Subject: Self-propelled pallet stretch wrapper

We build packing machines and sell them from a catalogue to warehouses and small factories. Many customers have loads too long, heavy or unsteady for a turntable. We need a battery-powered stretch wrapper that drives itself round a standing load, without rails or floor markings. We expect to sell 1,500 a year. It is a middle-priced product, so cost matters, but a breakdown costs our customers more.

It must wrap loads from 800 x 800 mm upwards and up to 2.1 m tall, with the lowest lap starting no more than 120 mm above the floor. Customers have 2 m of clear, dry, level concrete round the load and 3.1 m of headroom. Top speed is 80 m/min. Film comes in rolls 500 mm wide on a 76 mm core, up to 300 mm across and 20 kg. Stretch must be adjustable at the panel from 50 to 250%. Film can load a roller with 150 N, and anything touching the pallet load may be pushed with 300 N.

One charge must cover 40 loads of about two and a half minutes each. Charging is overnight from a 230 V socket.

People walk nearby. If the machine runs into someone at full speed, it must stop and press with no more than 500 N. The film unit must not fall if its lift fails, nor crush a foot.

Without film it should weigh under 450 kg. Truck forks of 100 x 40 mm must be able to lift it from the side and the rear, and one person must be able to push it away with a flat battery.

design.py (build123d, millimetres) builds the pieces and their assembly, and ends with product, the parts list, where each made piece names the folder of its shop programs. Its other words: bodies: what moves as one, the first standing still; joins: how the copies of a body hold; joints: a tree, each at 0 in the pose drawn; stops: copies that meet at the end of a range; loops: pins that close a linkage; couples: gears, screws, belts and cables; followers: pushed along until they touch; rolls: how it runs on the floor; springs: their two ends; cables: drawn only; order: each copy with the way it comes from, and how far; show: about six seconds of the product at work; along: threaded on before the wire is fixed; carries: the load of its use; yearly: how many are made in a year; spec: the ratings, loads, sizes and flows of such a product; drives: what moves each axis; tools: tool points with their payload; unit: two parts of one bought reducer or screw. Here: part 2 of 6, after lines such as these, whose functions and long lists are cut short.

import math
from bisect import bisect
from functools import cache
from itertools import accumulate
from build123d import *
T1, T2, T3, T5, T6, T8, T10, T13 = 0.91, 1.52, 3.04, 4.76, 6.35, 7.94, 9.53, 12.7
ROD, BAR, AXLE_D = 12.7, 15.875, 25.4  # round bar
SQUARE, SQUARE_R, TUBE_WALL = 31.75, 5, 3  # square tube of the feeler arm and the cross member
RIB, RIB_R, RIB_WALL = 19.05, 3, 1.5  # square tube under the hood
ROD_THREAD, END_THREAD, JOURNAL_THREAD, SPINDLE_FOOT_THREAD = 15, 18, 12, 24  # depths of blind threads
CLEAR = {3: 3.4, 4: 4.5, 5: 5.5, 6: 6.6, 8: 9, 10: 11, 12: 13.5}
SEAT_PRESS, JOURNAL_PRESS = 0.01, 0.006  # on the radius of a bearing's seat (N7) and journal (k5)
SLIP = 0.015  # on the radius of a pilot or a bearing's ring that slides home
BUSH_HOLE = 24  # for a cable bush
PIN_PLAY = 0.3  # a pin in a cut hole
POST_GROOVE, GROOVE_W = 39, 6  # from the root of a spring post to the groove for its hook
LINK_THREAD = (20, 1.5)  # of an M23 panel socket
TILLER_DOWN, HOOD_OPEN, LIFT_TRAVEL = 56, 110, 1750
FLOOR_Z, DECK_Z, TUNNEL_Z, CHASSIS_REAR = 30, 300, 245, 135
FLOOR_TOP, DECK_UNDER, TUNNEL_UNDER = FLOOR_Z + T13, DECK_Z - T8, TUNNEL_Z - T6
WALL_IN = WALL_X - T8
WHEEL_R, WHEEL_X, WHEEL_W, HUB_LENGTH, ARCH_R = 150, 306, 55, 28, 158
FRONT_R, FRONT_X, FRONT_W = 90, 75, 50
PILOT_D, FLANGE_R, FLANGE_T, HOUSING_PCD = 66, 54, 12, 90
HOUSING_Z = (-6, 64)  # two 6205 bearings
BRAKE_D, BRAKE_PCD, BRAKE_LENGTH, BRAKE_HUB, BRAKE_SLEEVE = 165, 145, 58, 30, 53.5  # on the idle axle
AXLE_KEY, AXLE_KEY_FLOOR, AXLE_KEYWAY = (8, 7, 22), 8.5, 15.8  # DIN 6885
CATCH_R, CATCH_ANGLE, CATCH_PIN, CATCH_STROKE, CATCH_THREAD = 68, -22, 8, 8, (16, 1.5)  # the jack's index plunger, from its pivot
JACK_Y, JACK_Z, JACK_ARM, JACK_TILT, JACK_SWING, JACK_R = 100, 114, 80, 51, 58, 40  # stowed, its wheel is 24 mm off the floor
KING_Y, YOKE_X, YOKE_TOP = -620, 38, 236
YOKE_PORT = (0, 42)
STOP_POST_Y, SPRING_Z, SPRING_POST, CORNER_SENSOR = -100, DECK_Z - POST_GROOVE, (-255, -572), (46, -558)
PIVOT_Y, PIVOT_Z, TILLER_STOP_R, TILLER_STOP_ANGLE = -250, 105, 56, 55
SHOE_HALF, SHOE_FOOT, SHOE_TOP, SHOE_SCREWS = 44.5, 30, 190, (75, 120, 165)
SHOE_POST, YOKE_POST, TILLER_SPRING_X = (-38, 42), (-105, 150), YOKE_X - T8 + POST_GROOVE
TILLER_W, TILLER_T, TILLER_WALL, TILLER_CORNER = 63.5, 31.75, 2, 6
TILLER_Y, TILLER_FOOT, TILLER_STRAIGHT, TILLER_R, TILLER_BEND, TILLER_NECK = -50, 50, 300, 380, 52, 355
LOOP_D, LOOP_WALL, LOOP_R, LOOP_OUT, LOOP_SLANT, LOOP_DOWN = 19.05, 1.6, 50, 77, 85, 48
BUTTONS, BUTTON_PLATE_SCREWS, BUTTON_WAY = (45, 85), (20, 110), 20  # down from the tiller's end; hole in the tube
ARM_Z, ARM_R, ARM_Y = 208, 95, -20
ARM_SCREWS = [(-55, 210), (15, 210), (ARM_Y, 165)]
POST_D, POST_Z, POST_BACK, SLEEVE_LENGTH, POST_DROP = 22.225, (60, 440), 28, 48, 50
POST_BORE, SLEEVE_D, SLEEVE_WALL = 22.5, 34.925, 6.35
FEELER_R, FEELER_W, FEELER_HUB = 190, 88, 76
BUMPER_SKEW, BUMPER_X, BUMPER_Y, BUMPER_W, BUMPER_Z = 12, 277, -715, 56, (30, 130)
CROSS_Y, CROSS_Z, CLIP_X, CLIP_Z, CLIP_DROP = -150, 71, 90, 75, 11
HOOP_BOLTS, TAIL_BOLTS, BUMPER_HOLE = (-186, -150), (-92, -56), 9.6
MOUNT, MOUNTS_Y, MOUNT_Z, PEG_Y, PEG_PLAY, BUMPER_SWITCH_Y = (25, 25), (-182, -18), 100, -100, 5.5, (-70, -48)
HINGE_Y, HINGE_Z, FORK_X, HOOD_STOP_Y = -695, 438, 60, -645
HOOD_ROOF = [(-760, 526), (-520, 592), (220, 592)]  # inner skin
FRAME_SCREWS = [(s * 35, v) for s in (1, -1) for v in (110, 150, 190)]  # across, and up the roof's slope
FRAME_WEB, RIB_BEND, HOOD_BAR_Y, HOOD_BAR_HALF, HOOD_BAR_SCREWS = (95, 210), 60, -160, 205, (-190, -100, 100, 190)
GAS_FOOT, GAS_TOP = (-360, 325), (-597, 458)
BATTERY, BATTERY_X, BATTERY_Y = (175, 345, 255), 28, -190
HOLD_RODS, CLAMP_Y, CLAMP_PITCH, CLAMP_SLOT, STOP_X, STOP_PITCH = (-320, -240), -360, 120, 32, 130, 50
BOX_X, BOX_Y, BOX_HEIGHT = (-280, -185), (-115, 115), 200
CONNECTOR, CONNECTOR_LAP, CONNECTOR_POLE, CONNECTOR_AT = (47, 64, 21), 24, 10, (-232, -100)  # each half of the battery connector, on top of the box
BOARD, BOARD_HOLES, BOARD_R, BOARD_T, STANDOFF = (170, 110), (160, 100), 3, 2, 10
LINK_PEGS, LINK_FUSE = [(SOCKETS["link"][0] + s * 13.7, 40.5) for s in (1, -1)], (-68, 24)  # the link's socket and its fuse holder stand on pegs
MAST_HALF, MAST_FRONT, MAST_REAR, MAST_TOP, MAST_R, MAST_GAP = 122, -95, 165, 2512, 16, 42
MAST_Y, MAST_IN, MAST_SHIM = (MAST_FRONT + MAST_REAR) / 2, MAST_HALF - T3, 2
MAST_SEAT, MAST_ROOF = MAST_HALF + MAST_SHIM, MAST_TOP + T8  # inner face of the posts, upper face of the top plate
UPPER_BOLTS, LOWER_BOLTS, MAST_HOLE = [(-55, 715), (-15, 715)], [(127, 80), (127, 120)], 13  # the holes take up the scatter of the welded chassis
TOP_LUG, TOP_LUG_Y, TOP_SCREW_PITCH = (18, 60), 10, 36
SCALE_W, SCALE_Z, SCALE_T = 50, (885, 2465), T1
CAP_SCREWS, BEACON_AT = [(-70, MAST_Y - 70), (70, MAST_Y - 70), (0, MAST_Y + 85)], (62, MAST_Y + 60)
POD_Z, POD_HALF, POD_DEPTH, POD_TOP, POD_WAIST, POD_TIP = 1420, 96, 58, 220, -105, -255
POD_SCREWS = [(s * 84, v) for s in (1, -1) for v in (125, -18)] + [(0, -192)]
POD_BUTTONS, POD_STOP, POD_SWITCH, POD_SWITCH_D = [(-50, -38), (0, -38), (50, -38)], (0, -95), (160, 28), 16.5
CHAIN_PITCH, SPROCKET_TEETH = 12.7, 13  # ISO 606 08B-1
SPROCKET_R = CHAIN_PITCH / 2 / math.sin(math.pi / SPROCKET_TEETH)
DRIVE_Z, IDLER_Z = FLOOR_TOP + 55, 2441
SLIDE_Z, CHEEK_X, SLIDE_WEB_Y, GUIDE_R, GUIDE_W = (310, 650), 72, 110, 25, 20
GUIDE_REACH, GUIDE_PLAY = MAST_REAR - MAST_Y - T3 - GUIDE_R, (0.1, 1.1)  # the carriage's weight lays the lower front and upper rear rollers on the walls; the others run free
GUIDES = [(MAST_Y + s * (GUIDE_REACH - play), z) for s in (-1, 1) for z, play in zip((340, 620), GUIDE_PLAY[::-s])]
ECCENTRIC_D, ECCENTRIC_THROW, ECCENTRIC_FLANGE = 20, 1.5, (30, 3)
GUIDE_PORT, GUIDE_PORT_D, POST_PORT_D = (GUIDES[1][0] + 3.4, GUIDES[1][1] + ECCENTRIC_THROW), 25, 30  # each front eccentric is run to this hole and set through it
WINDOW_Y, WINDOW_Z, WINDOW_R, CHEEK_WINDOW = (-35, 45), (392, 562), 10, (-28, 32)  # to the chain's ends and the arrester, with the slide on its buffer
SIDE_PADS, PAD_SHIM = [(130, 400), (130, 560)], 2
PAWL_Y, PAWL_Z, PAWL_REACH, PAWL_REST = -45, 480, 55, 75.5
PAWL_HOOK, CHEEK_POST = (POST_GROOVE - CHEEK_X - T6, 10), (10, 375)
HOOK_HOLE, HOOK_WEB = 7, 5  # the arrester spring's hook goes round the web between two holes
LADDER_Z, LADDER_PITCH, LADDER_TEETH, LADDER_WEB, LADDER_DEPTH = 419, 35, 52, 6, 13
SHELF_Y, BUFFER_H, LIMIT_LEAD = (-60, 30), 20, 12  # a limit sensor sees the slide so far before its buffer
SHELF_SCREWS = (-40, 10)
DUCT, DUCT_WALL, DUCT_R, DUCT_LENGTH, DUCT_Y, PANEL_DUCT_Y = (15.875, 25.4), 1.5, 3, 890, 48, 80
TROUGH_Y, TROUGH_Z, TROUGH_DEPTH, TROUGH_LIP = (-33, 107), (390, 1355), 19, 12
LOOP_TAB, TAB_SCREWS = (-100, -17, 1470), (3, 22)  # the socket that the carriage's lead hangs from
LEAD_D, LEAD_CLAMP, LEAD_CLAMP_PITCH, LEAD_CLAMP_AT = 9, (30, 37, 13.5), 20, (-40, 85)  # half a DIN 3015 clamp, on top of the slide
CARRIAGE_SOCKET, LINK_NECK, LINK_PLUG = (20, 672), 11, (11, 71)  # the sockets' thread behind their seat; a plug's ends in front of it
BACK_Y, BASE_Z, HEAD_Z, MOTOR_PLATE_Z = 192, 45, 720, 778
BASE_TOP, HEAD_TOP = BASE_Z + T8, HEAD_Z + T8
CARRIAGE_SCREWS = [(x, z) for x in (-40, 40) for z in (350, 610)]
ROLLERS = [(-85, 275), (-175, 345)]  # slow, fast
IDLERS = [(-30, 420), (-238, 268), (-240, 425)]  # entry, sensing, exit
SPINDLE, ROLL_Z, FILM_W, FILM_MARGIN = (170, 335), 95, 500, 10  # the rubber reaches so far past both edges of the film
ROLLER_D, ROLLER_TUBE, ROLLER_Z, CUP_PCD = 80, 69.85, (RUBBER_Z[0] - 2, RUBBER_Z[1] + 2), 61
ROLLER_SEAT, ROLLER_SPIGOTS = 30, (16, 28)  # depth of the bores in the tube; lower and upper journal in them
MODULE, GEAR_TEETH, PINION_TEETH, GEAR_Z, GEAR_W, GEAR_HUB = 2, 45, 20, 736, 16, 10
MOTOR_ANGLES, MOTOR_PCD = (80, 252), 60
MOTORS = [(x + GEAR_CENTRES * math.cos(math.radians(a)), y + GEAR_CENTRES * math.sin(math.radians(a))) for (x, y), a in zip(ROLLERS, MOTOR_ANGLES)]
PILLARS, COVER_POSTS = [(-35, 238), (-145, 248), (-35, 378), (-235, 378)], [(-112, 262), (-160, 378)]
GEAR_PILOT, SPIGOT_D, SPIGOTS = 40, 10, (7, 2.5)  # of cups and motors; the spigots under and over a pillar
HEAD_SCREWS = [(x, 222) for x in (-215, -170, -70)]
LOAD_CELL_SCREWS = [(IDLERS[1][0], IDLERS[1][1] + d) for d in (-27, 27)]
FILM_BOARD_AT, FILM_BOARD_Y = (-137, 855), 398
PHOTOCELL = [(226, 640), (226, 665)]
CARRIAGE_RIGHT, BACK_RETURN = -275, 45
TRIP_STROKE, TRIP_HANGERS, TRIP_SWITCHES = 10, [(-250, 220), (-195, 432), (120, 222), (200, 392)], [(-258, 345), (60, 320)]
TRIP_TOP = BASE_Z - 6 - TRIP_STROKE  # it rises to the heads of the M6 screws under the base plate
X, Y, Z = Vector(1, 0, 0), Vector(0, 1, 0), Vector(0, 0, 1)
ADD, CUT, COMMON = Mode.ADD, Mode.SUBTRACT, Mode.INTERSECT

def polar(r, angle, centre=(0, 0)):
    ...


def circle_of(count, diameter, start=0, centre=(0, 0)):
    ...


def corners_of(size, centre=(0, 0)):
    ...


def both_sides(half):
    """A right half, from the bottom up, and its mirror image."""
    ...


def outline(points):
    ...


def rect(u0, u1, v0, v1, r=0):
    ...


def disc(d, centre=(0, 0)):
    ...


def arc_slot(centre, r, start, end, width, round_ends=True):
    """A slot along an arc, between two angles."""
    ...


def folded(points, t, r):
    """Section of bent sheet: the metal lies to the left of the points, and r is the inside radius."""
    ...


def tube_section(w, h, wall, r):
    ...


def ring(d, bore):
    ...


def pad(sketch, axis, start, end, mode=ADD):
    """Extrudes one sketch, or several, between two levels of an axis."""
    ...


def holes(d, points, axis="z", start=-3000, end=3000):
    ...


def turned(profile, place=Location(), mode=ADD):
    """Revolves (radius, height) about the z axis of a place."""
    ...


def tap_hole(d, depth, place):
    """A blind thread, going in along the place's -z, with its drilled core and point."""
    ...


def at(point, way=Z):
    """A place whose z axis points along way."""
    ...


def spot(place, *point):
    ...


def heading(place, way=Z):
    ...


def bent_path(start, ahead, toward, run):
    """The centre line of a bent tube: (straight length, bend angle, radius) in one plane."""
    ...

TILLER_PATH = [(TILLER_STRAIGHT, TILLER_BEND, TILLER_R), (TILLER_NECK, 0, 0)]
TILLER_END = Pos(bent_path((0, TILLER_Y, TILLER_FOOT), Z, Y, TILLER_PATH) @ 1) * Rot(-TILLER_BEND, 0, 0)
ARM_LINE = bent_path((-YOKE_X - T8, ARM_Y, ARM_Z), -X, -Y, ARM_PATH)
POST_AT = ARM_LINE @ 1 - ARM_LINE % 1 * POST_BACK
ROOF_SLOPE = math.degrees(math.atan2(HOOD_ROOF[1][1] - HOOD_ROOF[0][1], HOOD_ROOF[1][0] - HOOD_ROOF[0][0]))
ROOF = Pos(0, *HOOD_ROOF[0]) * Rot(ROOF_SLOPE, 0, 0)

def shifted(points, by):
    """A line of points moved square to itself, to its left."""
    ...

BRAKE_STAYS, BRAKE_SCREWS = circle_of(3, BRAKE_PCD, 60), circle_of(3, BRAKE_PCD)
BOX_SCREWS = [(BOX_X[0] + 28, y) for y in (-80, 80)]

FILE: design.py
def make_centre_channel():
    with BuildPart() as channel:
        pad(folded([(-BATTERY_X, DECK_Z + 24), (-BATTERY_X, DECK_Z), (BATTERY_X, DECK_Z), (BATTERY_X, DECK_Z + 24)], T3, 3.5), "y", HOLD_RODS[0] - 22, HOLD_RODS[1] + 22)
        holes(12, [(0, y) for y in HOLD_RODS])
    return channel.part


def make_spring_lug():
    with BuildPart() as lug:
        pad(outline([(GAS_FOOT[0] - 24, DECK_Z), (GAS_FOOT[0] + 12, DECK_Z), (GAS_FOOT[0] + 12, GAS_FOOT[1] + 14, 10), (GAS_FOOT[0] - 12, GAS_FOOT[1] + 14, 10)]), "x", 0, T8)
        holes(6, [GAS_FOOT], "x")
    return lug.part


def make_hood_fork():
    with BuildPart() as fork:
        pad(outline([(-545, DECK_Z), (-635, DECK_Z), (-655, HINGE_Z - 19, 20), (HINGE_Y - 19, HINGE_Z - 19, 18), (HINGE_Y - 19, HINGE_Z + 19, 18), (-622, HINGE_Z + 19, 16), (-545, 335, 16)]), "x", 0, T6)
        holes(CLEAR[6], [(HINGE_Y, HINGE_Z), (HOOD_STOP_Y, HINGE_Z)], "x")
    return fork.part


# Batteries' and hood's fittings

def make_battery_clamp(length=170, pitch=CLAMP_PITCH):
    """Its slots let it be pushed up to the battery."""
    with BuildPart() as clamp:
        pad(folded([(0, 55), (0, 0), (50, 0)], T3, 3.5), "y", -length / 2, length / 2)
        pad([rect(CLAMP_SLOT - 7, CLAMP_SLOT + 7, y - 4.5, y + 4.5, 4.4) for y in (-pitch / 2, pitch / 2)], "z", -1, 10, CUT)
    return clamp.part


def make_battery_stop():
    return make_battery_clamp(80, STOP_PITCH)


def make_hold_down():
    with BuildPart() as plate:
        pad(rect(-62, 62, HOLD_RODS[0] - 20, HOLD_RODS[1] + 20, 10), "z", 0, T5)
        holes(CLEAR[8], [(0, y) for y in HOLD_RODS])
    return plate.part


def make_tie_rod(length, d=ROD):
    """A bar with an M6 thread in each end."""
    with BuildPart() as rod:
        pad(disc(d), "z", 0, length)
        tap_hole(6, ROD_THREAD, at((0, 0, length)))
        tap_hole(6, ROD_THREAD, at((0, 0, 0), -Z))
    return rod.part


def make_sleeve(length, d, bore):
    with BuildPart() as sleeve:
        pad(ring(d, bore), "z", 0, length)
    return sleeve.part


FRAME_HALF = FORK_X - 1


def make_hood_frame():
    """A channel under the hood's roof. Its cheeks rest on the stop rod when shut, 16 mm from the batteries, and their fingers meet it when open."""
    local = lambda y, z, *_: tuple((ROOF.inverse() * Pos(0, y, z)).position)[1:]
    about_hinge = lambda u, v: local(*(Pos(HINGE_Y, HINGE_Z) * Rot(0, 0, -HOOD_OPEN) * Pos(u, v)).position)
    reach, r, (front, rear) = HOOD_STOP_Y - HINGE_Y, ROD / 2, FRAME_WEB
    cheek = [(front, 1), (rear, 1), (rear, -24), (*local(-575, HINGE_Z + r), 12), (*local(HINGE_Y + 26, HINGE_Z + r), 5),
             (*about_hinge(26, -r), 5), (*about_hinge(reach + 12, -r), 4), (*about_hinge(reach + 12, -r - 16), 8), (*about_hinge(12, -32), 20), (*local(HINGE_Y - 19, HINGE_Z + 14), 12), (front, -30)]
    with BuildPart() as frame:
        pad(folded([(FRAME_HALF, -220), (FRAME_HALF, 0), (-FRAME_HALF, 0), (-FRAME_HALF, -220)], T5, 6), "y", -50, 300)
        pad(outline(cheek), "x", -100, 100, COMMON)
        holes(CLEAR[6], FRAME_SCREWS, "z", -10, 1)
        holes(ROD + PIN_PLAY, [local(HINGE_Y, HINGE_Z)], "x")
        holes(CLEAR[6], [local(*GAS_TOP)], "x")
    return frame.part


RIB_START, RIB_WAY, RIB_DOWN = spot(ROOF, 0, FRAME_WEB[0], -RIB / 2), heading(ROOF, Y), heading(ROOF, -Z)
RIB_KNEE = (RIB_BEND + RIB / 2) * math.tan(math.radians(ROOF_SLOPE / 2))  # from the roof's corner to either end of the bend
RIB_PATH = [(math.dist(*HOOD_ROOF[:2]) - FRAME_WEB[0] - RIB_KNEE, ROOF_SLOPE, RIB_BEND), (HOOD_BAR_Y - RIB / 2 - HOOD_ROOF[1][0] - RIB_KNEE, 0, 0)]
HOOD_BAR_Z, KEY_WAY = HOOD_ROOF[1][1] - RIB / 2, 11  # a screw's head passes the bar's lower wall


def make_hood_rib():
    """Two are welded to the frame's cheeks, and carry the roof back to the bar: 21 MPa under its weight, 72 MPa with 100 N on its tail.."""
    with BuildPart() as rib:
        sweep(Plane(origin=RIB_START, x_dir=X, z_dir=RIB_WAY) * tube_section(RIB, RIB, RIB_WALL, RIB_R), bent_path(RIB_START, RIB_WAY, RIB_DOWN, RIB_PATH))
    return rib.part


def make_hood_bar():
    """It holds the hood at its centre of gravity, at the roots of its two legs."""
    screws = [(x, HOOD_BAR_Y) for x in HOOD_BAR_SCREWS]
    with BuildPart() as bar:
        pad(Pos(HOOD_BAR_Y, HOOD_BAR_Z) * tube_section(RIB, RIB, RIB_WALL, RIB_R), "x", -HOOD_BAR_HALF, HOOD_BAR_HALF)
        holes(CLEAR[6], screws)
        holes(KEY_WAY, screws, "z", 0, HOOD_BAR_Z)
    return bar.part


def make_control_box():
    """A folded pan; its open side looks outward, to -x."""
    (x0, x1), (y0, y1), z0, z1, gap = BOX_X, BOX_Y, DECK_Z, DECK_Z + BOX_HEIGHT, 4
    with BuildPart() as box:
        pad(folded([(x0, z0), (x1, z0), (x1, z1), (x0, z1)], T2, T2), "y", y0 + gap, y1 - gap)
        pad(folded([(x0, y0), (x1, y0), (x1, y1), (x0, y1)], T2, T2), "z", z0 + gap, z1 - gap)
        holes(CLEAR[6], BOX_SCREWS, "z", z0 - 1, z0 + 5)
        holes(CLEAR[6], CONNECTOR_SCREWS, "z", z1 - 5, z1 + 1)
        holes(4.2, BOX_BOARD_SCREWS, "x", x1 - 3, x1 + 1)
        holes(CLEAR[6], LID_POSTS, "x", x1 - 3, x1 + 1)
        holes(32, BOX_GROMMETS, "y", y0 - 1, y0 + 3)
    return box.part


BOX_Z = DECK_Z + BOX_HEIGHT / 2
BOX_BOARD_SCREWS, LID_POSTS = corners_of(BOARD_HOLES, (10, BOX_Z)), [(0, BOX_Z - 80), (0, BOX_Z + 80)]
CONNECTOR_SCREWS = [(CONNECTOR_AT[0] + s * CONNECTOR_POLE, CONNECTOR_AT[1] + 24) for s in (1, -1)]
BOX_GROMMETS = [(-236, BOX_Z + d) for d in (-52, 0, 52)]


def make_box_lid():
    (x0, _), (y0, y1) = BOX_X, BOX_Y
    with BuildPart() as lid:
        pad(folded([(x0 + 14, y1 + T2 + 1.5), (x0 - T2, y1 + T2 + 1.5), (x0 - T2, y0 - T2 - 1.5), (x0 + 14, y0 - T2 - 1.5)], T2, T2), "z", DECK_Z + 1, DECK_Z + BOX_HEIGHT)
        holes(CLEAR[6], LID_POSTS, "x", x0 - 5, x0 + 1)
    return lid.part


def make_board(fused=False):
    with BuildPart() as board:
        pad(rect(-BOARD[0] / 2, BOARD[0] / 2, -BOARD[1] / 2, BOARD[1] / 2, BOARD_R), "z", 0, BOARD_T)
        holes(3.2, corners_of(BOARD_HOLES))
        holes(3, LINK_PEGS)
        if fused:
            holes(2.4, [LINK_FUSE])
    return board.part


# Wheel and steering bearings

def make_bearing_housing():
    """For two 6205 bearings; z = 0 is the flange's seat."""
    (z0, z1), r, seat = HOUSING_Z, PILOT_D / 2, 26 - SEAT_PRESS
    with BuildPart() as housing:
        turned([(26.5, z0), (r - 0.5, z0), (r, z0 + 0.5), (r, 0), (FLANGE_R - 0.5, 0), (FLANGE_R, 0.5), (FLANGE_R, FLANGE_T - 0.5), (FLANGE_R - 0.5, FLANGE_T), (r, FLANGE_T),
                (r, z1 - 0.5), (r - 0.5, z1), (26.5, z1), (seat, z1 - 0.5), (seat, z1 - 15), (23, z1 - 15), (23, z0 + 15), (seat, z0 + 15), (seat, z0 + 0.5)])
        holes(8, circle_of(4, HOUSING_PCD, 45))
    return housing.part


def spindle_end(hub=0):
    """The end of kingpin and idle axle that goes through the housing, and through a hub behind it, with its M20 x 1.5 thread."""
    z0, z1 = HOUSING_Z[0], HOUSING_Z[1] + hub
    return [(16, z0), (12.5, z0), (12.5, z1 - 1.5), (12, z1 - 1), (9, z1 - 1), (9, z1 + 2.15), (10, z1 + 2.15), (10, z1 + 29), (9, z1 + 30), (0, z1 + 30)]


def make_kingpin():
    foot = YOKE_TOP - DECK_Z
    with BuildPart() as pin:
        turned([(0, foot - T13 - 4), (12.5, foot - T13 - 4), (13, foot - T13 - 3.5), (13, foot), (16, foot), *spindle_end()])
    return pin.part


AXLE_KEYS = (WALL_IN - WHEEL_X - (HUB_LENGTH - 1) / 2, HOUSING_Z[1] + BRAKE_HUB / 2)  # their middles, under the wheel and under the brake


def key_plan(middle=0):
    width, _, length = AXLE_KEY
    return rect(-width / 2, width / 2, middle - length / 2, middle + length / 2, width / 2)


def make_idle_axle():
    """Keyed to the wheel and to the brake's hub, which its nut draws against the bearings."""
    hub = WALL_IN - WHEEL_X
    end = hub - HUB_LENGTH + 1
    with BuildPart() as axle:
        turned([(0, end - 26), (6.5, end - 26), (8, end - 24.5), (8, end - 3.15), (6.5, end - 3.15), (6.5, end), (12, end), (12.48, end + 0.5), (12.48, hub), (16, hub), *spindle_end(BRAKE_HUB)])
        pad([key_plan(z) for z in AXLE_KEYS], "x", AXLE_KEY_FLOOR, 15, CUT)  # DIN 6885 key 8 x 7
    return axle.part


def make_brake_plate():
    """The housing's boss centres it, and three screws in sleeves tie it to the wheel wall."""
    with BuildPart() as plate:
        pad(ring(BRAKE_D, PILOT_D + 0.3), "z", 0, T10)
        holes(8, BRAKE_STAYS + BRAKE_SCREWS)
    return plate.part


# The jack wheel lifts the drive wheel off the floor
JACK_HANDLE, JACK_LEAN, JACK_HALF = (155, 200), (19, 58), 12  # below and above its knee
JACK_HUB, JACK_COLLAR = (32, 31.75, 20), 11.3  # length, outside, bore
JACK_WHEEL = polar(JACK_ARM, JACK_TILT - 90, (JACK_Y, JACK_Z))
JACK_KNEE = polar(JACK_HANDLE[0], 90 + JACK_LEAN[0], (JACK_Y, JACK_Z))
JACK_REST_Y = JACK_KNEE[0] - (DECK_Z - JACK_KNEE[1]) * math.tan(math.radians(JACK_LEAN[1])) - JACK_HALF / math.cos(math.radians(JACK_LEAN[1]))
JACK_STOP_Y = JACK_Y - JACK_ARM * math.sin(math.radians(JACK_SWING - JACK_TILT)) - 16


def make_jack_lever():
    """Drawn back, it goes 7 degrees past centre to its stop; the handle then stands behind the hood, which shuts.
    At both ends the plunger drops into its quadrant; 800 N of drag on the wheel put 930 N on the pin."""
    centre, locked = (JACK_Y, JACK_Z), (CATCH_ANGLE, CATCH_ANGLE + JACK_SWING)
    line = [centre, JACK_KNEE, polar(JACK_HANDLE[1], 90 + JACK_LEAN[1], JACK_KNEE)]
    handle = [(*p, r) for side in (1, -1) for p, r in list(zip(shifted(line, side * JACK_HALF), (0, 40, 11)))[::side]]
    with BuildPart() as lever:
        pad(outline(handle[::-1]), "x", 0, T8)
        pad(Pos(centre) * Rot(0, 0, JACK_TILT) * rect(-15, 15, -JACK_ARM, 0), "x", 0, T8)
        pad([disc(50, centre), disc(32, JACK_WHEEL)], "x", 0, T8)
        pad(outline([centre, JACK_WHEEL, *(polar(CATCH_R, a, centre) for a in (locked[0], sum(locked) / 2, locked[1]))]), "x", 0, T8)
        pad(arc_slot(centre, CATCH_R, *locked, 3 * CATCH_PIN), "x", 0, T8)
        holes(CATCH_PIN + 2, [polar(CATCH_R, a, centre) for a in locked], "x")
        holes(JACK_HUB[1] + PIN_PLAY, [centre], "x")
        holes(12, [JACK_WHEEL], "x")
    return lever.part


def make_jack_pivot():
    """A bolt through it draws its collar against the wheel wall."""
    r, journal, end = JACK_HUB[1] / 2, JACK_HUB[2] / 2 - 0.05, JACK_COLLAR + JACK_HUB[0] + 0.7
    with BuildPart() as pivot:
        turned([(5.5, 0), (r, 0), (r, JACK_COLLAR), (journal, JACK_COLLAR), (journal, end - 0.5), (journal - 0.5, end), (5.5, end)])
    return pivot.part


# Posts for the springs' hooks, welded in

def grooved_post(d, neck, groove, length):
    low, high = groove - GROOVE_W / 2, groove + GROOVE_W / 2
    with BuildPart() as post:
        turned([(0, 0), (d / 2, 0), (d / 2, low), (neck / 2, low), (neck / 2, high), (d / 2, high), (d / 2, length - 0.5), (d / 2 - 0.5, length), (0, length)])
    return post.part


def make_spring_post():
    return grooved_post(ROD, 9.5, POST_GROOVE, POST_GROOVE + 7)

# Steering yoke: a weldment under the kingpin
YOKE_UNDER = YOKE_TOP - T13
TILLER_STOP = polar(TILLER_STOP_R, TILLER_STOP_ANGLE, (PIVOT_Y, PIVOT_Z))
CROSS_TOP, CARRIER_X = CROSS_Z + SQUARE / 2, BUMPER_X - BUMPER_W / 2 - T6
CROSS_HALF = CARRIER_X - MOUNT[1] - T8
AXLE_END = FRONT_X + FRONT_W + 0.5


def make_yoke_cheek():
    with BuildPart() as cheek:
        pad(outline([(55, YOKE_UNDER), (-135, YOKE_UNDER), (PIVOT_Y - 24, PIVOT_Z + 36, 30), (PIVOT_Y - 24, CROSS_TOP, 16), (-110, CROSS_TOP),
                     (-20, 60, 30), (30, 60, 25), (55, 150, 40)]), "x", 0, T8)
        holes(AXLE_D + PIN_PLAY, [(0, FRONT_R)], "x")
        holes(18, [(PIVOT_Y, PIVOT_Z)], "x")
        holes(12 + PIN_PLAY, [TILLER_STOP], "x")
        holes(8, ARM_SCREWS, "x")
        holes(ROD + PIN_PLAY, [YOKE_POST], "x")
    return cheek.part


def make_yoke_top():
    """Its tail lies under the corner sensor from 26 degrees of right lock on."""
    with BuildPart() as top:
        pad(outline(both_sides([(YOKE_X, -128, 6), (YOKE_X, 58, 6), (15, 58, 5), (15, 92, 8)])), "z", YOKE_UNDER, YOKE_TOP)
        holes(26 + PIN_PLAY, [(0, 0)])
        holes(BUSH_HOLE, [YOKE_PORT])
        holes(AXLE_D + PIN_PLAY, [(0, STOP_POST_Y)])
    return top.part


def make_stop_post():
    """It runs in the deck's slot and takes the steering spring's hook."""
    return grooved_post(AXLE_D, 21, SPRING_Z - YOKE_UNDER, DECK_Z - 1 - YOKE_UNDER)


def make_front_axle():
    half = [(9.5, AXLE_END), (9.98, AXLE_END - 0.5), (9.98, FRONT_X), (AXLE_D / 2, FRONT_X)]
    with BuildPart() as axle:
        turned([(0, AXLE_END), *half, *((r, -z) for r, z in half[::-1]), (0, -AXLE_END)])
        tap_hole(8, END_THREAD, at((0, 0, AXLE_END)))
        tap_hole(8, END_THREAD, at((0, 0, -AXLE_END), -Z))
    return axle.part


# The bumper floats on four rubber mounts, on which its nose sinks 11 mm. About 45 N on one side moves that side back 1 mm, and its peg trips a switch; at 5.5 mm the peg meets its hole.
# The stopping stroke is the hoop's own. Band and foam bend together (3.3 N m2): at the nose 210 N after 40 mm, 350 N after 120 mm and 420 N at most, with 0.75% of strain in the band, so it springs back.
# The hoop folds under the upright tiller's shoe, and a leg meets steel after 380 mm. Both rear wheels are braked; with the carriage up, each keeps 780 N of its load at a friction of 0.6.
# From 80 m/min the machine then stops in 360 mm, or in 340 mm at 0.7: 20 mm to trip, 30 and 40 ms for the two brakes, and 384 J against the tyres' 940 N and the hoop.

def make_cross_member():
    with BuildPart() as tube:
        pad(Pos(CROSS_Y, CROSS_Z) * tube_section(SQUARE, SQUARE, TUBE_WALL, SQUARE_R), "x", -CROSS_HALF, CROSS_HALF)
        holes(4, [(s * CLIP_X, CLIP_Z) for s in (1, -1)], "y", CROSS_Y - SQUARE, CROSS_Y)
    return tube.part


def bumper_side():
    """Plate and carrier end just ahead of the cross member, out of the hoop's stroke."""
    return rect(MOUNTS_Y[0] - 18, MOUNTS_Y[1] + 18, CROSS_Z - 21, MOUNT_Z + 22, 12)


def make_bumper_plate():
    with BuildPart() as plate:
        pad(bumper_side(), "x", 0, T8)
        holes(CLEAR[6], [(y, MOUNT_Z) for y in MOUNTS_Y], "x")
        holes(BAR + 2 * PEG_PLAY, [(PEG_Y, MOUNT_Z)], "x")
        holes(4, [(y, MOUNT_Z) for y in BUMPER_SWITCH_Y], "x")
    return plate.part


def make_bumper_carrier():
    with BuildPart() as plate:
        pad(bumper_side(), "x", 0, T6)
        holes(6, [(y, MOUNT_Z) for y in MOUNTS_Y] + [(y, CROSS_Z) for y in HOOP_BOLTS + TAIL_BOLTS], "x")
        holes(BAR + PIN_PLAY, [(PEG_Y, MOUNT_Z)], "x")
    return plate.part


def make_bar(length):
    with BuildPart() as bar:
        pad(disc(BAR), "z", 0, length)
    return bar.part


def make_bumper_peg():
    return make_bar(T6 + MOUNT[1] + T8 + 16)


# Tiller, drawn upright about its pivot. Its spring draws it up from 34 degrees; below that its weight lays it on its lower stop.
SHOE_FRONT = TILLER_Y - TILLER_T / 2 - T5


def make_shoe_cheek():
    """Welded to the web, as the shoe is too deep to fold"""
    rim = TILLER_STOP_R + 16
    with BuildPart() as cheek:
        pad(outline([(SHOE_FRONT, SHOE_FOOT), (-30, SHOE_FOOT), (-22, -26, 22), (rim, -18, 14), (rim, 54, 50), (-15, SHOE_TOP, 14), (SHOE_FRONT, SHOE_TOP)]), "x", 0, T5)
        holes(16 + PIN_PLAY, [(0, 0)], "x")
        pad(arc_slot((0, 0), TILLER_STOP_R, TILLER_STOP_ANGLE - TILLER_DOWN + 0.3, TILLER_STOP_ANGLE - 0.3, 12.6), "x", 0, T5, CUT)  # its ends are the tiller's stops
        holes(ROD + PIN_PLAY, [SHOE_POST], "x")
    return cheek.part


def make_shoe_web():
    with BuildPart() as web:
        pad(rect(T5 - SHOE_HALF, SHOE_HALF - T5, SHOE_FOOT, SHOE_TOP), "y", SHOE_FRONT, SHOE_FRONT + T5)
        holes(CLEAR[8], [(0, z) for z in SHOE_SCREWS], "y")
    return web.part


def make_tiller_tube():
    with BuildPart() as tube:
        sweep(Pos(0, TILLER_Y, TILLER_FOOT) * tube_section(TILLER_W, TILLER_T, TILLER_WALL, TILLER_CORNER), bent_path((0, TILLER_Y, TILLER_FOOT), Z, Y, TILLER_PATH))
        holes(ROD + 0.1, [(0, z) for z in SHOE_SCREWS], "y", TILLER_Y - 20, TILLER_Y + 20)
        for d, places in ((BUTTON_WAY, BUTTONS), (3, BUTTON_PLATE_SCREWS)):
            for down in places:
                turned([(0, 0), (d / 2, 0), (d / 2, TILLER_T), (0, TILLER_T)], TILLER_END * at((0, 0, -down), -Y), CUT)
    return tube.part


LOOP_PATH = [(LOOP_OUT, 120, LOOP_R), (LOOP_SLANT, 60, LOOP_R), (LOOP_OUT - LOOP_SLANT / 2, 0, 0)]


def make_hand_loop():
    with BuildPart() as loop:
        sweep(Plane.YZ * ring(LOOP_D, LOOP_D - 2 * LOOP_WALL), bent_path((0, 0, 0), X, -Z, LOOP_PATH))
    return loop.part


def make_button_plate():
    with BuildPart() as plate:
        pad(rect(-18, 18, -BUTTON_PLATE_SCREWS[1] - 10, -BUTTON_PLATE_SCREWS[0] + 10, 8), "z", 0, T2)
        holes(16.5, [(0, -v) for v in BUTTONS])
        holes(CLEAR[3], [(0, -v) for v in BUTTON_PLATE_SCREWS])
    return plate.part


# Feeler

def make_feeler_arm():
    with BuildPart() as arm:
        sweep(Plane(origin=ARM_LINE @ 0, x_dir=Y, z_dir=-X) * tube_section(SQUARE, SQUARE, TUBE_WALL, SQUARE_R), ARM_LINE)
        holes(POST_BORE + 0.5, [(POST_AT.X, POST_AT.Y)])
    return arm.part


def make_arm_plate():
    with BuildPart() as plate:
        pad(outline([(-70, 226, 6), (-70, 195, 20), (ARM_Y - 16, 150, 12), (ARM_Y + 16, 150, 12), (30, 195, 20), (30, 226, 6)]), "x", 0, T8)
        holes(CLEAR[8], ARM_SCREWS, "x")
    return plate.part


SLEEVE_Z = ARM_Z - SQUARE / 2 - SLEEVE_LENGTH

KNOB_Z, POST_SCREW_Z = SLEEVE_Z + SLEEVE_LENGTH / 2, ARM_Z + SQUARE / 2 + POST_DROP + 5


def make_post_sleeve():
    with BuildPart() as sleeve:
        pad(ring(SLEEVE_D, POST_BORE), "z", 0, SLEEVE_LENGTH)
        holes(8, [(0, KNOB_Z - SLEEVE_Z)], "y", 0, 30)
    return sleeve.part


def make_feeler_post():
    """It goes in either way up, with the wheel above or below the arm; the head of a cross screw keeps it off the floor in both."""
    (z0, z1), r = POST_Z, POST_D / 2
    with BuildPart() as post:
        turned([(0, z0), (r - 1, z0), (r, z0 + 1), (r, z1 - FEELER_HUB - 0.5), (8.48, z1 - FEELER_HUB - 0.5), (8.48, z1 - 0.5), (8, z1), (0, z1)])
        tap_hole(8, END_THREAD, at((0, 0, z1)))
        holes(6, [(0, POST_SCREW_Z)], "y")
    return post.part

# Mast: two roll-formed shells and a front strip, welded into a slotted tube
MAST_PORTS = [(MAST_Y, POD_Z + 60), (MAST_Y, POD_Z + POD_STOP[1])]  # behind the screen and the stop button
SHELF_Z = (SLIDE_Z[0] - BUFFER_H, SLIDE_Z[1] + LIFT_TRAVEL + BUFFER_H)
SHELF_BOLTS = [(y, z) for y in SHELF_SCREWS for z in (SHELF_Z[0] - 32, SHELF_Z[1] + 32)]
TAB_BOLTS = [(y, LOOP_TAB[2] - T13 / 2) for y in TAB_SCREWS]
MAST_NOTCH = (94, 190)


def make_mast_shell(side=1):
    """Side 1 is the left one, which carries the panel and has the service window; the lift motor slides in through its notches."""
    section = [(MAST_GAP, MAST_FRONT), (MAST_HALF, MAST_FRONT), (MAST_HALF, MAST_REAR), (MAST_GAP, MAST_REAR)]
    with BuildPart() as shell:
        pad(folded(section, T3, MAST_R), "z", FLOOR_TOP, MAST_TOP)
        holes(CLEAR[10], [*UPPER_BOLTS, *LOWER_BOLTS], "x")
        holes(4, [(abs(x), z) for x, z in GUARD_SCREWS if x * side > 0], "y", MAST_Y, MAST_REAR + 1)
        holes(GUIDE_PORT_D, [GUIDE_PORT], "x")
        if side > 0:
            pad(rect(*WINDOW_Y, *WINDOW_Z, WINDOW_R), "x", 0, MAST_HALF, CUT)
            holes(4, [(MAST_Y + u, POD_Z + v) for u, v in POD_SCREWS], "x")
            holes(BUSH_HOLE, MAST_PORTS, "x")
            pad(rect(0, MAST_NOTCH[0], 0, MAST_NOTCH[1], 6), "y", MAST_FRONT - 1, MAST_REAR + 1, CUT)
        else:
            holes(CLEAR[6], SHELF_BOLTS + TAB_BOLTS, "x")
            mirror(about=Plane.YZ, mode=Mode.REPLACE)
    return shell.part


def make_front_strip():
    with BuildPart() as strip:
        pad(rect(-MAST_GAP - 12, MAST_GAP + 12, 400, MAST_TOP - 2), "y", MAST_FRONT + T3, MAST_FRONT + 2 * T3)
    return strip.part


LADDER_ROOT = MAST_FRONT + 2 * T3 + LADDER_WEB


def make_arrester_ladder():
    """A ratchet strip, stitch-welded on edge behind the front strip."""
    back, tip, tops = LADDER_ROOT - LADDER_WEB, LADDER_ROOT + LADDER_DEPTH, [LADDER_Z + k * LADDER_PITCH for k in range(LADDER_TEETH)]
    teeth = [p for z in tops for p in ((LADDER_ROOT, z - 16), (tip, z - 3), (tip, z), (LADDER_ROOT, z))]
    with BuildPart() as ladder:
        pad(outline([(back, tops[0] - 16), *teeth, (LADDER_ROOT, tops[-1] + 25), (back, tops[-1] + 25)]), "x", -T6 / 2, T6 / 2)
    return ladder.part


GUARD_SCREWS = [(70, 270), (-70, 270), (-70, 75)]


def make_sprocket_guard():
    """Shuts the mast's slot below the slide, where the chain runs onto its sprocket."""
    with BuildPart() as guard:
        pad(rect(-100, 100, FLOOR_TOP + 2, DECK_Z - 10, 8), "y", MAST_REAR, MAST_REAR + T2)
        holes(CLEAR[4], GUARD_SCREWS, "y")
    return guard.part


TAB_THREAD = 12


def make_cable_tab(drilled=True):
    """It takes its socket on the bench, and is screwed in from outside."""
    (x, y, z), rear = LOOP_TAB, TAB_SCREWS[1] + 10
    with BuildPart() as tab:
        pad(outline([(-MAST_IN, y - 16), (x + 16, y - 16, 12), (x + 16, rear, 12), (-MAST_IN, rear)]), "z", z - T13, z)
        holes(LINK_THREAD[0], [(x, y)])
        for p in TAB_BOLTS * drilled:
            tap_hole(6, TAB_THREAD, at((-MAST_IN, *p), -X))
    return tab.part


def make_cable_duct():
    """A tube stitch-welded to the wall."""
    with BuildPart() as duct:
        pad(tube_section(*DUCT, DUCT_WALL, DUCT_R), "z", 0, DUCT_LENGTH)
    return duct.part


TROUGH_X = DUCT[0] - MAST_IN


def make_cable_trough():
    """The carriage's lead rolls in it on a radius of 60 mm, between the tracks of the guide rollers."""
    (front, rear), mouth = TROUGH_Y, TROUGH_X + TROUGH_DEPTH
    with BuildPart() as trough:
        pad(folded([(mouth, rear - TROUGH_LIP), (mouth, rear), (TROUGH_X, rear), (TROUGH_X, front), (mouth, front), (mouth, front + TROUGH_LIP)], T1, 1), "z", *TROUGH_Z)
    return trough.part


def make_nut_plate():
    with BuildPart() as plate:
        pad(rect(-36, 36, -18, 18, 5), "x", 0, T10)
        holes(10, [(-20, 0), (20, 0)], "x")
    return plate.part


HANGER_SCREWS = [(0, MAST_Y + d) for d in (-11, 11)]
TOP_LUGS = [(s * (MAST_IN - TOP_LUG[0] / 2), TOP_LUG_Y) for s in (1, -1)]
TOP_SCREWS = [(x, y + d * TOP_SCREW_PITCH) for x, y in TOP_LUGS for d in (-0.5, 0.5)]


def make_top_lug():
    """Welded in flush with the mast's rim, where the slide passes it."""
    with BuildPart() as lug:
        pad(rect(-TOP_LUG[0] / 2, TOP_LUG[0] / 2, -TOP_LUG[1] / 2, TOP_LUG[1] / 2), "z", -T13, 0)
        holes(8, [(0, d * TOP_SCREW_PITCH) for d in (-0.5, 0.5)])
    return lug.part


def make_mast_top():
    """It comes off with the chain's idler, and the slide then lifts out of the standing mast."""
    with BuildPart() as top:
        pad(rect(-MAST_HALF + 1, MAST_HALF - 1, MAST_FRONT + 1, MAST_REAR - 1, MAST_R + 2), "z", MAST_TOP, MAST_ROOF)
        holes(5, CAP_SCREWS)
        holes(CLEAR[8], HANGER_SCREWS + TOP_SCREWS)
        holes(BUSH_HOLE, [BEACON_AT])
    return top.part


def make_lifting_eye():
    """For raising the mast. The whole machine is carried on forks in its rear lanes, or in its side tunnels; these lie ahead of its centre of gravity, and the front fork bears on their welded floor."""
    base = MAST_ROOF
    with BuildPart() as eye:
        pad(rect(-34, 34, base, base + 100, 0), "y", MAST_Y - 40 - T8 / 2, MAST_Y - 40 + T8 / 2)
        fillet(eye.edges().filter_by(Axis.Y).group_by(Axis.Z)[-1], 24)
        holes(36, [(0, base + 68)], "y")
    return eye.part


SCALE_TICKS = [(z, 22 if z % 100 == 0 else 15 if z % 50 == 0 else 8) for z in range(SCALE_Z[0] + 15, SCALE_Z[1] - 5, 10)]
TICK_W, TICK_DEPTH, TICK_MARGIN = 0.15, 0.3, 3


def make_scale():
    """Ticks every 10 mm of load height."""
    with BuildPart() as strip:
        pad(rect(-SCALE_W / 2, SCALE_W / 2, *SCALE_Z), "z", 0, SCALE_T)
        pad([rect(SCALE_W / 2 - TICK_MARGIN - length, SCALE_W / 2 - TICK_MARGIN, z - TICK_W / 2, z + TICK_W / 2) for z, length in SCALE_TICKS], "z", SCALE_T - TICK_DEPTH, SCALE_T, CUT)
    return strip.part


# Lift
HANGER, HANGER_R, HANGER_Z, HANGER_BORE = (38.1, 101.6), 7, 2448, 12.2
HANGER_W, HANGER_MITRE = 29, 5  # at half its height
BUFFER_AT, LIMIT_Z, SHELF_TAB = (-CHEEK_X - T6 / 2, -25), BUFFER_H + LIMIT_LEAD, -50


def make_idler_hanger():
    """Two lock nuts on its screws draw it up and tension the chain, whose pull holds it down. It is sawn narrower below, 9 mm clear of both runs."""
    half = lambda up: HANGER_W / 2 + up * math.tan(math.radians(HANGER_MITRE))
    with BuildPart() as hanger:
        pad(Pos(0, HANGER_Z) * tube_section(*HANGER, T5, HANGER_R), "y", MAST_Y - HANGER_W, MAST_Y + HANGER_W)
        pad(Pos(MAST_Y, HANGER_Z) * outline(both_sides([(half(-60), -60), (half(60), 60)])), "x", -30, 30, COMMON)
        holes(HANGER_BORE, [(MAST_Y, IDLER_Z)], "x")
        holes(8, HANGER_SCREWS, "z", HANGER_Z, MAST_TOP)
    return hanger.part


def make_stop_shelf():
    """Carries a buffer, and on its tab a limit sensor that the slide's cheek passes sideways; z = 0 is the buffer's seat, and y = 0 its middle."""
    middle = sum(SHELF_Y) / 2
    with BuildPart() as shelf:
        pad(folded([(SHELF_TAB, LIMIT_Z + 15), (SHELF_TAB, 0), (-MAST_IN, 0), (-MAST_IN, -48)], T6, 9), "y", SHELF_Y[0] - middle, SHELF_Y[1] - middle)
        holes(6, [(y - middle, -32) for y in SHELF_SCREWS], "x")
        holes(6, [BUFFER_AT], "z", -10, 1)
        holes(12, [(0, LIMIT_Z)], "x")
    return shelf.part


GUIDE_SCREWS = [(y, z + ECCENTRIC_THROW) for y, z in GUIDES]
WELD_NUT = (17, 8, 12.5)  # DIN 929 M10: across flats, high, hole for its pilot


def make_slide_cheek():
    with BuildPart() as cheek:
        pad(rect(MAST_Y - GUIDE_REACH - 17, MAST_Y + GUIDE_REACH + 17, *SLIDE_Z, 12), "x", 0, T6)
        holes(WELD_NUT[2], GUIDE_SCREWS[:2], "x")
        holes(10, GUIDE_SCREWS[2:], "x")
        holes(12 + PIN_PLAY, [(PAWL_Y, PAWL_Z)], "x")
        holes(12, SIDE_PADS, "x")
        holes(ROD + PIN_PLAY, [CHEEK_POST], "x")
        pad(rect(*CHEEK_WINDOW, *WINDOW_Z, WINDOW_R), "x", 0, T6, CUT)
    return cheek.part


def make_slide_web():
    with BuildPart() as web:
        pad(rect(-CHEEK_X, CHEEK_X, *SLIDE_Z), "y", SLIDE_WEB_Y, SLIDE_WEB_Y + T6)
    return web.part


LEAD_SCREWS = [(LEAD_CLAMP_AT[0], LEAD_CLAMP_AT[1] + d * LEAD_CLAMP_PITCH) for d in (-0.5, 0.5)]


def make_clamp_shelf():
    """The clamp on it takes the pull of the carriage's lead; a key reaches its screws through the mast's slot."""
    x, y = LEAD_CLAMP_AT
    with BuildPart() as shelf:
        pad(outline([(-CHEEK_X, y - 21), (x + 20, y - 21, 6), (x + 20, SLIDE_WEB_Y), (-CHEEK_X, SLIDE_WEB_Y)]), "z", SLIDE_Z[1] - T6, SLIDE_Z[1])
        holes(6, LEAD_SCREWS)
    return shelf.part


TIE_Y, PAWL_TOP = 40, PAWL_Z + 20


def make_slide_tie():
    """The chain draws the arrester up against it."""
    with BuildPart() as tie:
        pad(rect(-CHEEK_X, CHEEK_X, PAWL_TOP, PAWL_TOP + 60), "y", TIE_Y, TIE_Y + T6)
    return tie.part


BLADE_X = 24


def make_slide_blade():
    with BuildPart() as blade:
        pad(rect(SLIDE_WEB_Y + T6, BACK_Y - T8, SLIDE_Z[0] + 12, SLIDE_Z[1] - 12), "x", 0, T6)
    return blade.part


def make_face_plate():
    with BuildPart() as plate:
        pad(rect(-70, 70, *SLIDE_Z, 10), "y", BACK_Y - T8, BACK_Y)
        holes(8, CARRIAGE_SCREWS, "y")
    return plate.part


def make_guide_roller():
    bore = ECCENTRIC_D / 2 + 0.08
    with BuildPart() as roller:
        turned([(bore + 0.5, 0), (GUIDE_R - 1.5, 0), (GUIDE_R, 1.5), (GUIDE_R, GUIDE_W - 2), (GUIDE_R - 1.5, GUIDE_W - 0.5), (bore + 0.5, GUIDE_W - 0.5), (bore, GUIDE_W - 1), (bore, 0.5)])
    return roller.part


ECCENTRIC_TOP, ECCENTRIC_HOLES = GUIDE_W + ECCENTRIC_FLANGE[1], [(10.2, (0, ECCENTRIC_THROW)), (3, (-12, 0)), (3, (12, 0))]


def make_guide_eccentric(drilled=True):
    """The rear ones are set on the bench, square to the face plate, and locked by jam nuts. The front ones, whose screws go into weld nuts, take up the play on the track:
    a pin turns each by up to 1 mm either way, and a key clamps it, both through the port in the mast's side."""
    r, flange = ECCENTRIC_D / 2 - SLIP, ECCENTRIC_FLANGE[0] / 2
    with BuildPart() as pin:
        turned([(0, 0), (r - 0.5, 0), (r, 0.5), (r, GUIDE_W), (flange, GUIDE_W), (flange, ECCENTRIC_TOP), (0, ECCENTRIC_TOP)])
        if drilled:
            pad([disc(d, centre) for d, centre in ECCENTRIC_HOLES], "z", 0, ECCENTRIC_TOP, CUT)
    return pin.part


def make_side_pad():
    """The shim pack under its shoulder is made up to leave 0.5 mm at the mast's narrowest place."""
    length = MAST_IN - CHEEK_X - T6 - 0.5
    with BuildPart() as button:
        turned([(0, -T6), (5.5, -T6), (6.04, 0.6 - T6), (6.04, PAD_SHIM), (11, PAD_SHIM), (11, length - 1.5), (9.5, length), (0, length)])
    return button.part


PAWL_HALF, CHAIN_FRONT = CHEEK_X - 1, MAST_Y - SPROCKET_R
PAWL_BAR = polar(PAWL_REACH, 180 + PAWL_REST, (PAWL_Y, PAWL_Z))
PAWL_SWING = PAWL_REST - math.degrees(math.acos((PAWL_Y - LADDER_ROOT - BAR / 2) / PAWL_REACH))
CHAIN_PINS = [DRIVE_Z + 36 + k * CHAIN_PITCH for k in range(int((IDLER_Z - DRIVE_Z - 60) / CHAIN_PITCH))]
ANCHOR_PINS, CHAIN_PIN_D = (CHAIN_PINS[23], CHAIN_PINS[30]), 4.45


def make_arrester():
    """The carriage hangs on it. When the chain goes slack, a spring swings its bar into the ladder, and the load then presses it home."""
    (y, z), tail = PAWL_BAR, TIE_Y + 10
    with BuildPart() as pawl:
        pad(folded([(PAWL_HALF, 400), (PAWL_HALF, PAWL_TOP), (-PAWL_HALF, PAWL_TOP), (-PAWL_HALF, 400)], T5, 6), "y", -120, tail)
        pad(outline([(tail, PAWL_TOP + 1), (-62, PAWL_TOP + 1), (-62, PAWL_TOP - 14), (y - 15, z - 15, 12), (y + 22, z - 15, 12), (tail, PAWL_Z - 15, 8)]), "x", -100, 100, COMMON)
        pad(rect(-11, 11, CHAIN_FRONT - 12, CHAIN_FRONT + 9, 2), "z", PAWL_Z, PAWL_TOP + 1, CUT)
        holes(10, [(PAWL_Y, PAWL_Z)], "x")
        holes(BAR + PIN_PLAY, [PAWL_BAR], "x")
        holes(HOOK_HOLE, [polar((HOOK_HOLE + HOOK_WEB) / 2, a, PAWL_HOOK) for a in (90, -90)], "z", PAWL_TOP - T5 - 1, PAWL_TOP + 1)
    return pawl.part


def make_arrester_bar():
    return make_bar(2 * PAWL_HALF)


def make_chain_anchor():
    """Welded under the arrester, in place of seven links. A connecting link pins the chain to each hole, through the service window:
    the upper one lies 15 mm above the arrester, the lower one 13 mm below its cheeks."""
    (low, high), front, rear, seat = ANCHOR_PINS, CHAIN_FRONT - 6, CHAIN_FRONT + 6, PAWL_TOP - T5
    with BuildPart() as anchor:
        pad(outline([(front, low - 6, 5), (rear, low - 6, 5), (rear, high + 6, 5), (front, high + 6, 5), (front, seat), (-35, seat), (-35, seat - 8), (front, low + 8)]), "x", -T6 / 2, T6 / 2)
        holes(4.5, [(CHAIN_FRONT, z) for z in ANCHOR_PINS], "x")  # ISO 606 08B pin
    return anchor.part


# Film carriage. Its rollers stand open; the film is threaded with the stop button down, which takes the power and the gate supply from both their drives.
HEAD_FLANGE = (-235, -45)
HEAD_PORTS = [(-14, 295), (-187, 436)]


def make_back_plate():
    with BuildPart() as plate:
        pad(folded([(CARRIAGE_RIGHT, BACK_Y + BACK_RETURN), (CARRIAGE_RIGHT, BACK_Y), (75, BACK_Y)], T5, 6), "z", BASE_TOP, 695)
        pad(folded([(BACK_Y + 45, HEAD_Z), (BACK_Y, HEAD_Z), (BACK_Y, 600)], T5, 6), "x", *HEAD_FLANGE)
        holes(CLEAR[8], CARRIAGE_SCREWS, "y")
        holes(LINK_THREAD[0], [CARRIAGE_SOCKET], "y")
        holes(6, HEAD_SCREWS, "z", HEAD_Z - 10, HEAD_Z + 1)
        holes(4, PHOTOCELL, "x", CARRIAGE_RIGHT - 1, CARRIAGE_RIGHT + 10)
    return plate.part


CUP_SCREWS = [p for centre in ROLLERS for p in circle_of(3, CUP_PCD, 90, centre)]


BASE_PLAN = [(CARRIAGE_RIGHT - 6, BACK_Y - 6, 12), (110, BACK_Y - 6, 30), (SPINDLE[0] + 80, SPINDLE[1] - 45, 70), (SPINDLE[0] + 80, SPINDLE[1] + 70, 70), (-10, 452, 30), (CARRIAGE_RIGHT - 6, 452, 36)]


def make_base_plate():
    with BuildPart() as plate:
        pad(outline(BASE_PLAN), "z", BASE_Z, BASE_TOP)
        holes(GEAR_PILOT + PIN_PLAY, ROLLERS)
        holes(CLEAR[5], CUP_SCREWS)
        holes(CLEAR[6], IDLERS)
        holes(CLEAR[10], [SPINDLE])
        holes(11.5, TRIP_HANGERS)
        holes(12, TRIP_SWITCHES)
    return plate.part


def make_trip_plate():
    """It hangs loose under the whole base plate. About 20 N anywhere lifts it and opens a switch within 4 of its 10 mm."""
    with BuildPart() as plate:
        pad(outline(BASE_PLAN), "z", TRIP_TOP - T3, TRIP_TOP)
        holes(CLEAR[6], TRIP_HANGERS)
    return plate.part


def gear_bores(pilots, end=3000):
    """The pilots and the holes for the first two pillars are bored H7 in one set-up, which holds the gears' centres within 0.1 mm; the other pillars stand free."""
    holes(GEAR_PILOT, pilots, "z", 0, end)
    holes(SPIGOT_D, PILLARS[:2], "z", 0, end)
    holes(SPIGOT_D + 0.5, PILLARS[2:], "z", 0, end)


def make_head_plate():
    with BuildPart() as plate:
        pad(rect(-280, 4, BACK_Y + 6, 466, 62), "z", HEAD_Z, HEAD_TOP)
        gear_bores(ROLLERS)
        holes(CLEAR[5], CUP_SCREWS)
        holes(CLEAR[6], [IDLERS[0], IDLERS[2], *HEAD_SCREWS])
        holes(20, [IDLERS[1]])
        holes(BUSH_HOLE, HEAD_PORTS)
        holes(6, LOAD_CELL_SCREWS)
    return plate.part


MOTOR_SCREWS = [p for centre in MOTORS for p in circle_of(4, MOTOR_PCD, 45, centre)]
FILM_BOARD_SCREWS = corners_of(BOARD_HOLES, FILM_BOARD_AT)


def make_motor_plate():
    with BuildPart() as plate:
        pad(folded([(222, MOTOR_PLATE_Z), (FILM_BOARD_Y, MOTOR_PLATE_Z), (FILM_BOARD_Y, 918)], T3, 3.5), "x", -250, -22)
        gear_bores(MOTORS, MOTOR_PLATE_Z + 10)
        holes(CLEAR[5], MOTOR_SCREWS, "z", 0, MOTOR_PLATE_Z + 10)
        holes(CLEAR[6], COVER_POSTS, "z", 0, MOTOR_PLATE_Z + 10)
        holes(4.2, FILM_BOARD_SCREWS, "y")
    return plate.part


def stepped_rod(d, end_d, ends, shoulders):
    """Turned down at both ends, with an M6 thread in each."""
    (low, high), r = ends, end_d / 2 - SLIP
    with BuildPart() as rod:
        turned([(0, low), (r - 0.5, low), (r, low + 0.5), (r, shoulders[0]), (d / 2, shoulders[0]), (d / 2, shoulders[1]), (r, shoulders[1]), (r, high - 0.5), (r - 0.5, high), (0, high)])
        tap_hole(6, ROD_THREAD, at((0, 0, high)))
        tap_hole(6, ROD_THREAD, at((0, 0, low), -Z))
    return rod.part


def make_motor_pillar():
    return stepped_rod(BAR, SPIGOT_D, (HEAD_TOP - SPIGOTS[0], MOTOR_PLATE_Z + SPIGOTS[1]), (HEAD_TOP, MOTOR_PLATE_Z))


CUP_T, UPPER_FLOAT = 6, 1.5


def make_bearing_cup():
    """A 6004 bearing slides into it: the lower one stands on the floor, the upper one floats. z = 0 is the flange's seat.."""
    pilot, seat = GEAR_PILOT / 2 - SLIP, 21 + SLIP
    with BuildPart() as cup:
        turned([(12, -4), (19.5, -4), (pilot, -3.5), (pilot, 0), (36.5, 0), (37, 0.5), (37, CUP_T + 1.5), (36.5, CUP_T + 2), (25, CUP_T + 2), (25, CUP_T + 11.5), (24.5, CUP_T + 12), (21.5, CUP_T + 12),
                (seat, CUP_T + 11.5), (seat, CUP_T), (18, CUP_T), (18, CUP_T - 2), (12, CUP_T - 2)])
        holes(5, circle_of(3, CUP_PCD, 90))
    return cup.part


TUBE_SEAT = (0.35, 18)  # the tubes' ends are bored so much wider, the spindle's so deep
TUBE_SEAT_R = ROLLER_TUBE / 2 - TUBE_WALL + TUBE_SEAT[0]
SPIGOT_R = TUBE_SEAT_R + 0.04  # pressed in, the upper journal carries 150 N m
KEY_Z, KEY_FLOOR = (GEAR_Z + 3, GEAR_Z + 23), 5
JOURNAL_END = GEAR_Z + GEAR_W + GEAR_HUB - 0.5


def make_bored_tube(span, d, wall, seat, depth):
    length = span[1] - span[0]
    end = [(d / 2, 0), (seat + 0.4, 0), (seat, 0.4), (seat, depth), (d / 2 - wall, depth)]
    with BuildPart() as tube:
        turned([*end, *((r, length - z) for r, z in end[::-1])])
    return tube.part


def make_roller_tube():
    """Faced and bored from its outside; the journals are pressed in up to their shoulders, and nothing is welded."""
    return make_bored_tube(ROLLER_Z, ROLLER_TUBE, TUBE_WALL, TUBE_SEAT_R, ROLLER_SEAT)


def make_lower_journal():
    z, seat, r, end = ROLLER_Z[0], BASE_TOP + CUP_T, ROLLER_TUBE / 2, ROLLER_Z[0] + ROLLER_SPIGOTS[0]
    with BuildPart() as journal:
        turned([(0, seat), (9.5, seat), (10 + JOURNAL_PRESS, seat + 0.5), (10 + JOURNAL_PRESS, seat + 12), (13, seat + 12), (13, z - 6), (r - 1, z - 6), (r - 0.4, z - 5.4), (r - 0.4, z),
                (SPIGOT_R, z), (SPIGOT_R, end - 1), (SPIGOT_R - 1, end), (0, end)])
    return journal.part
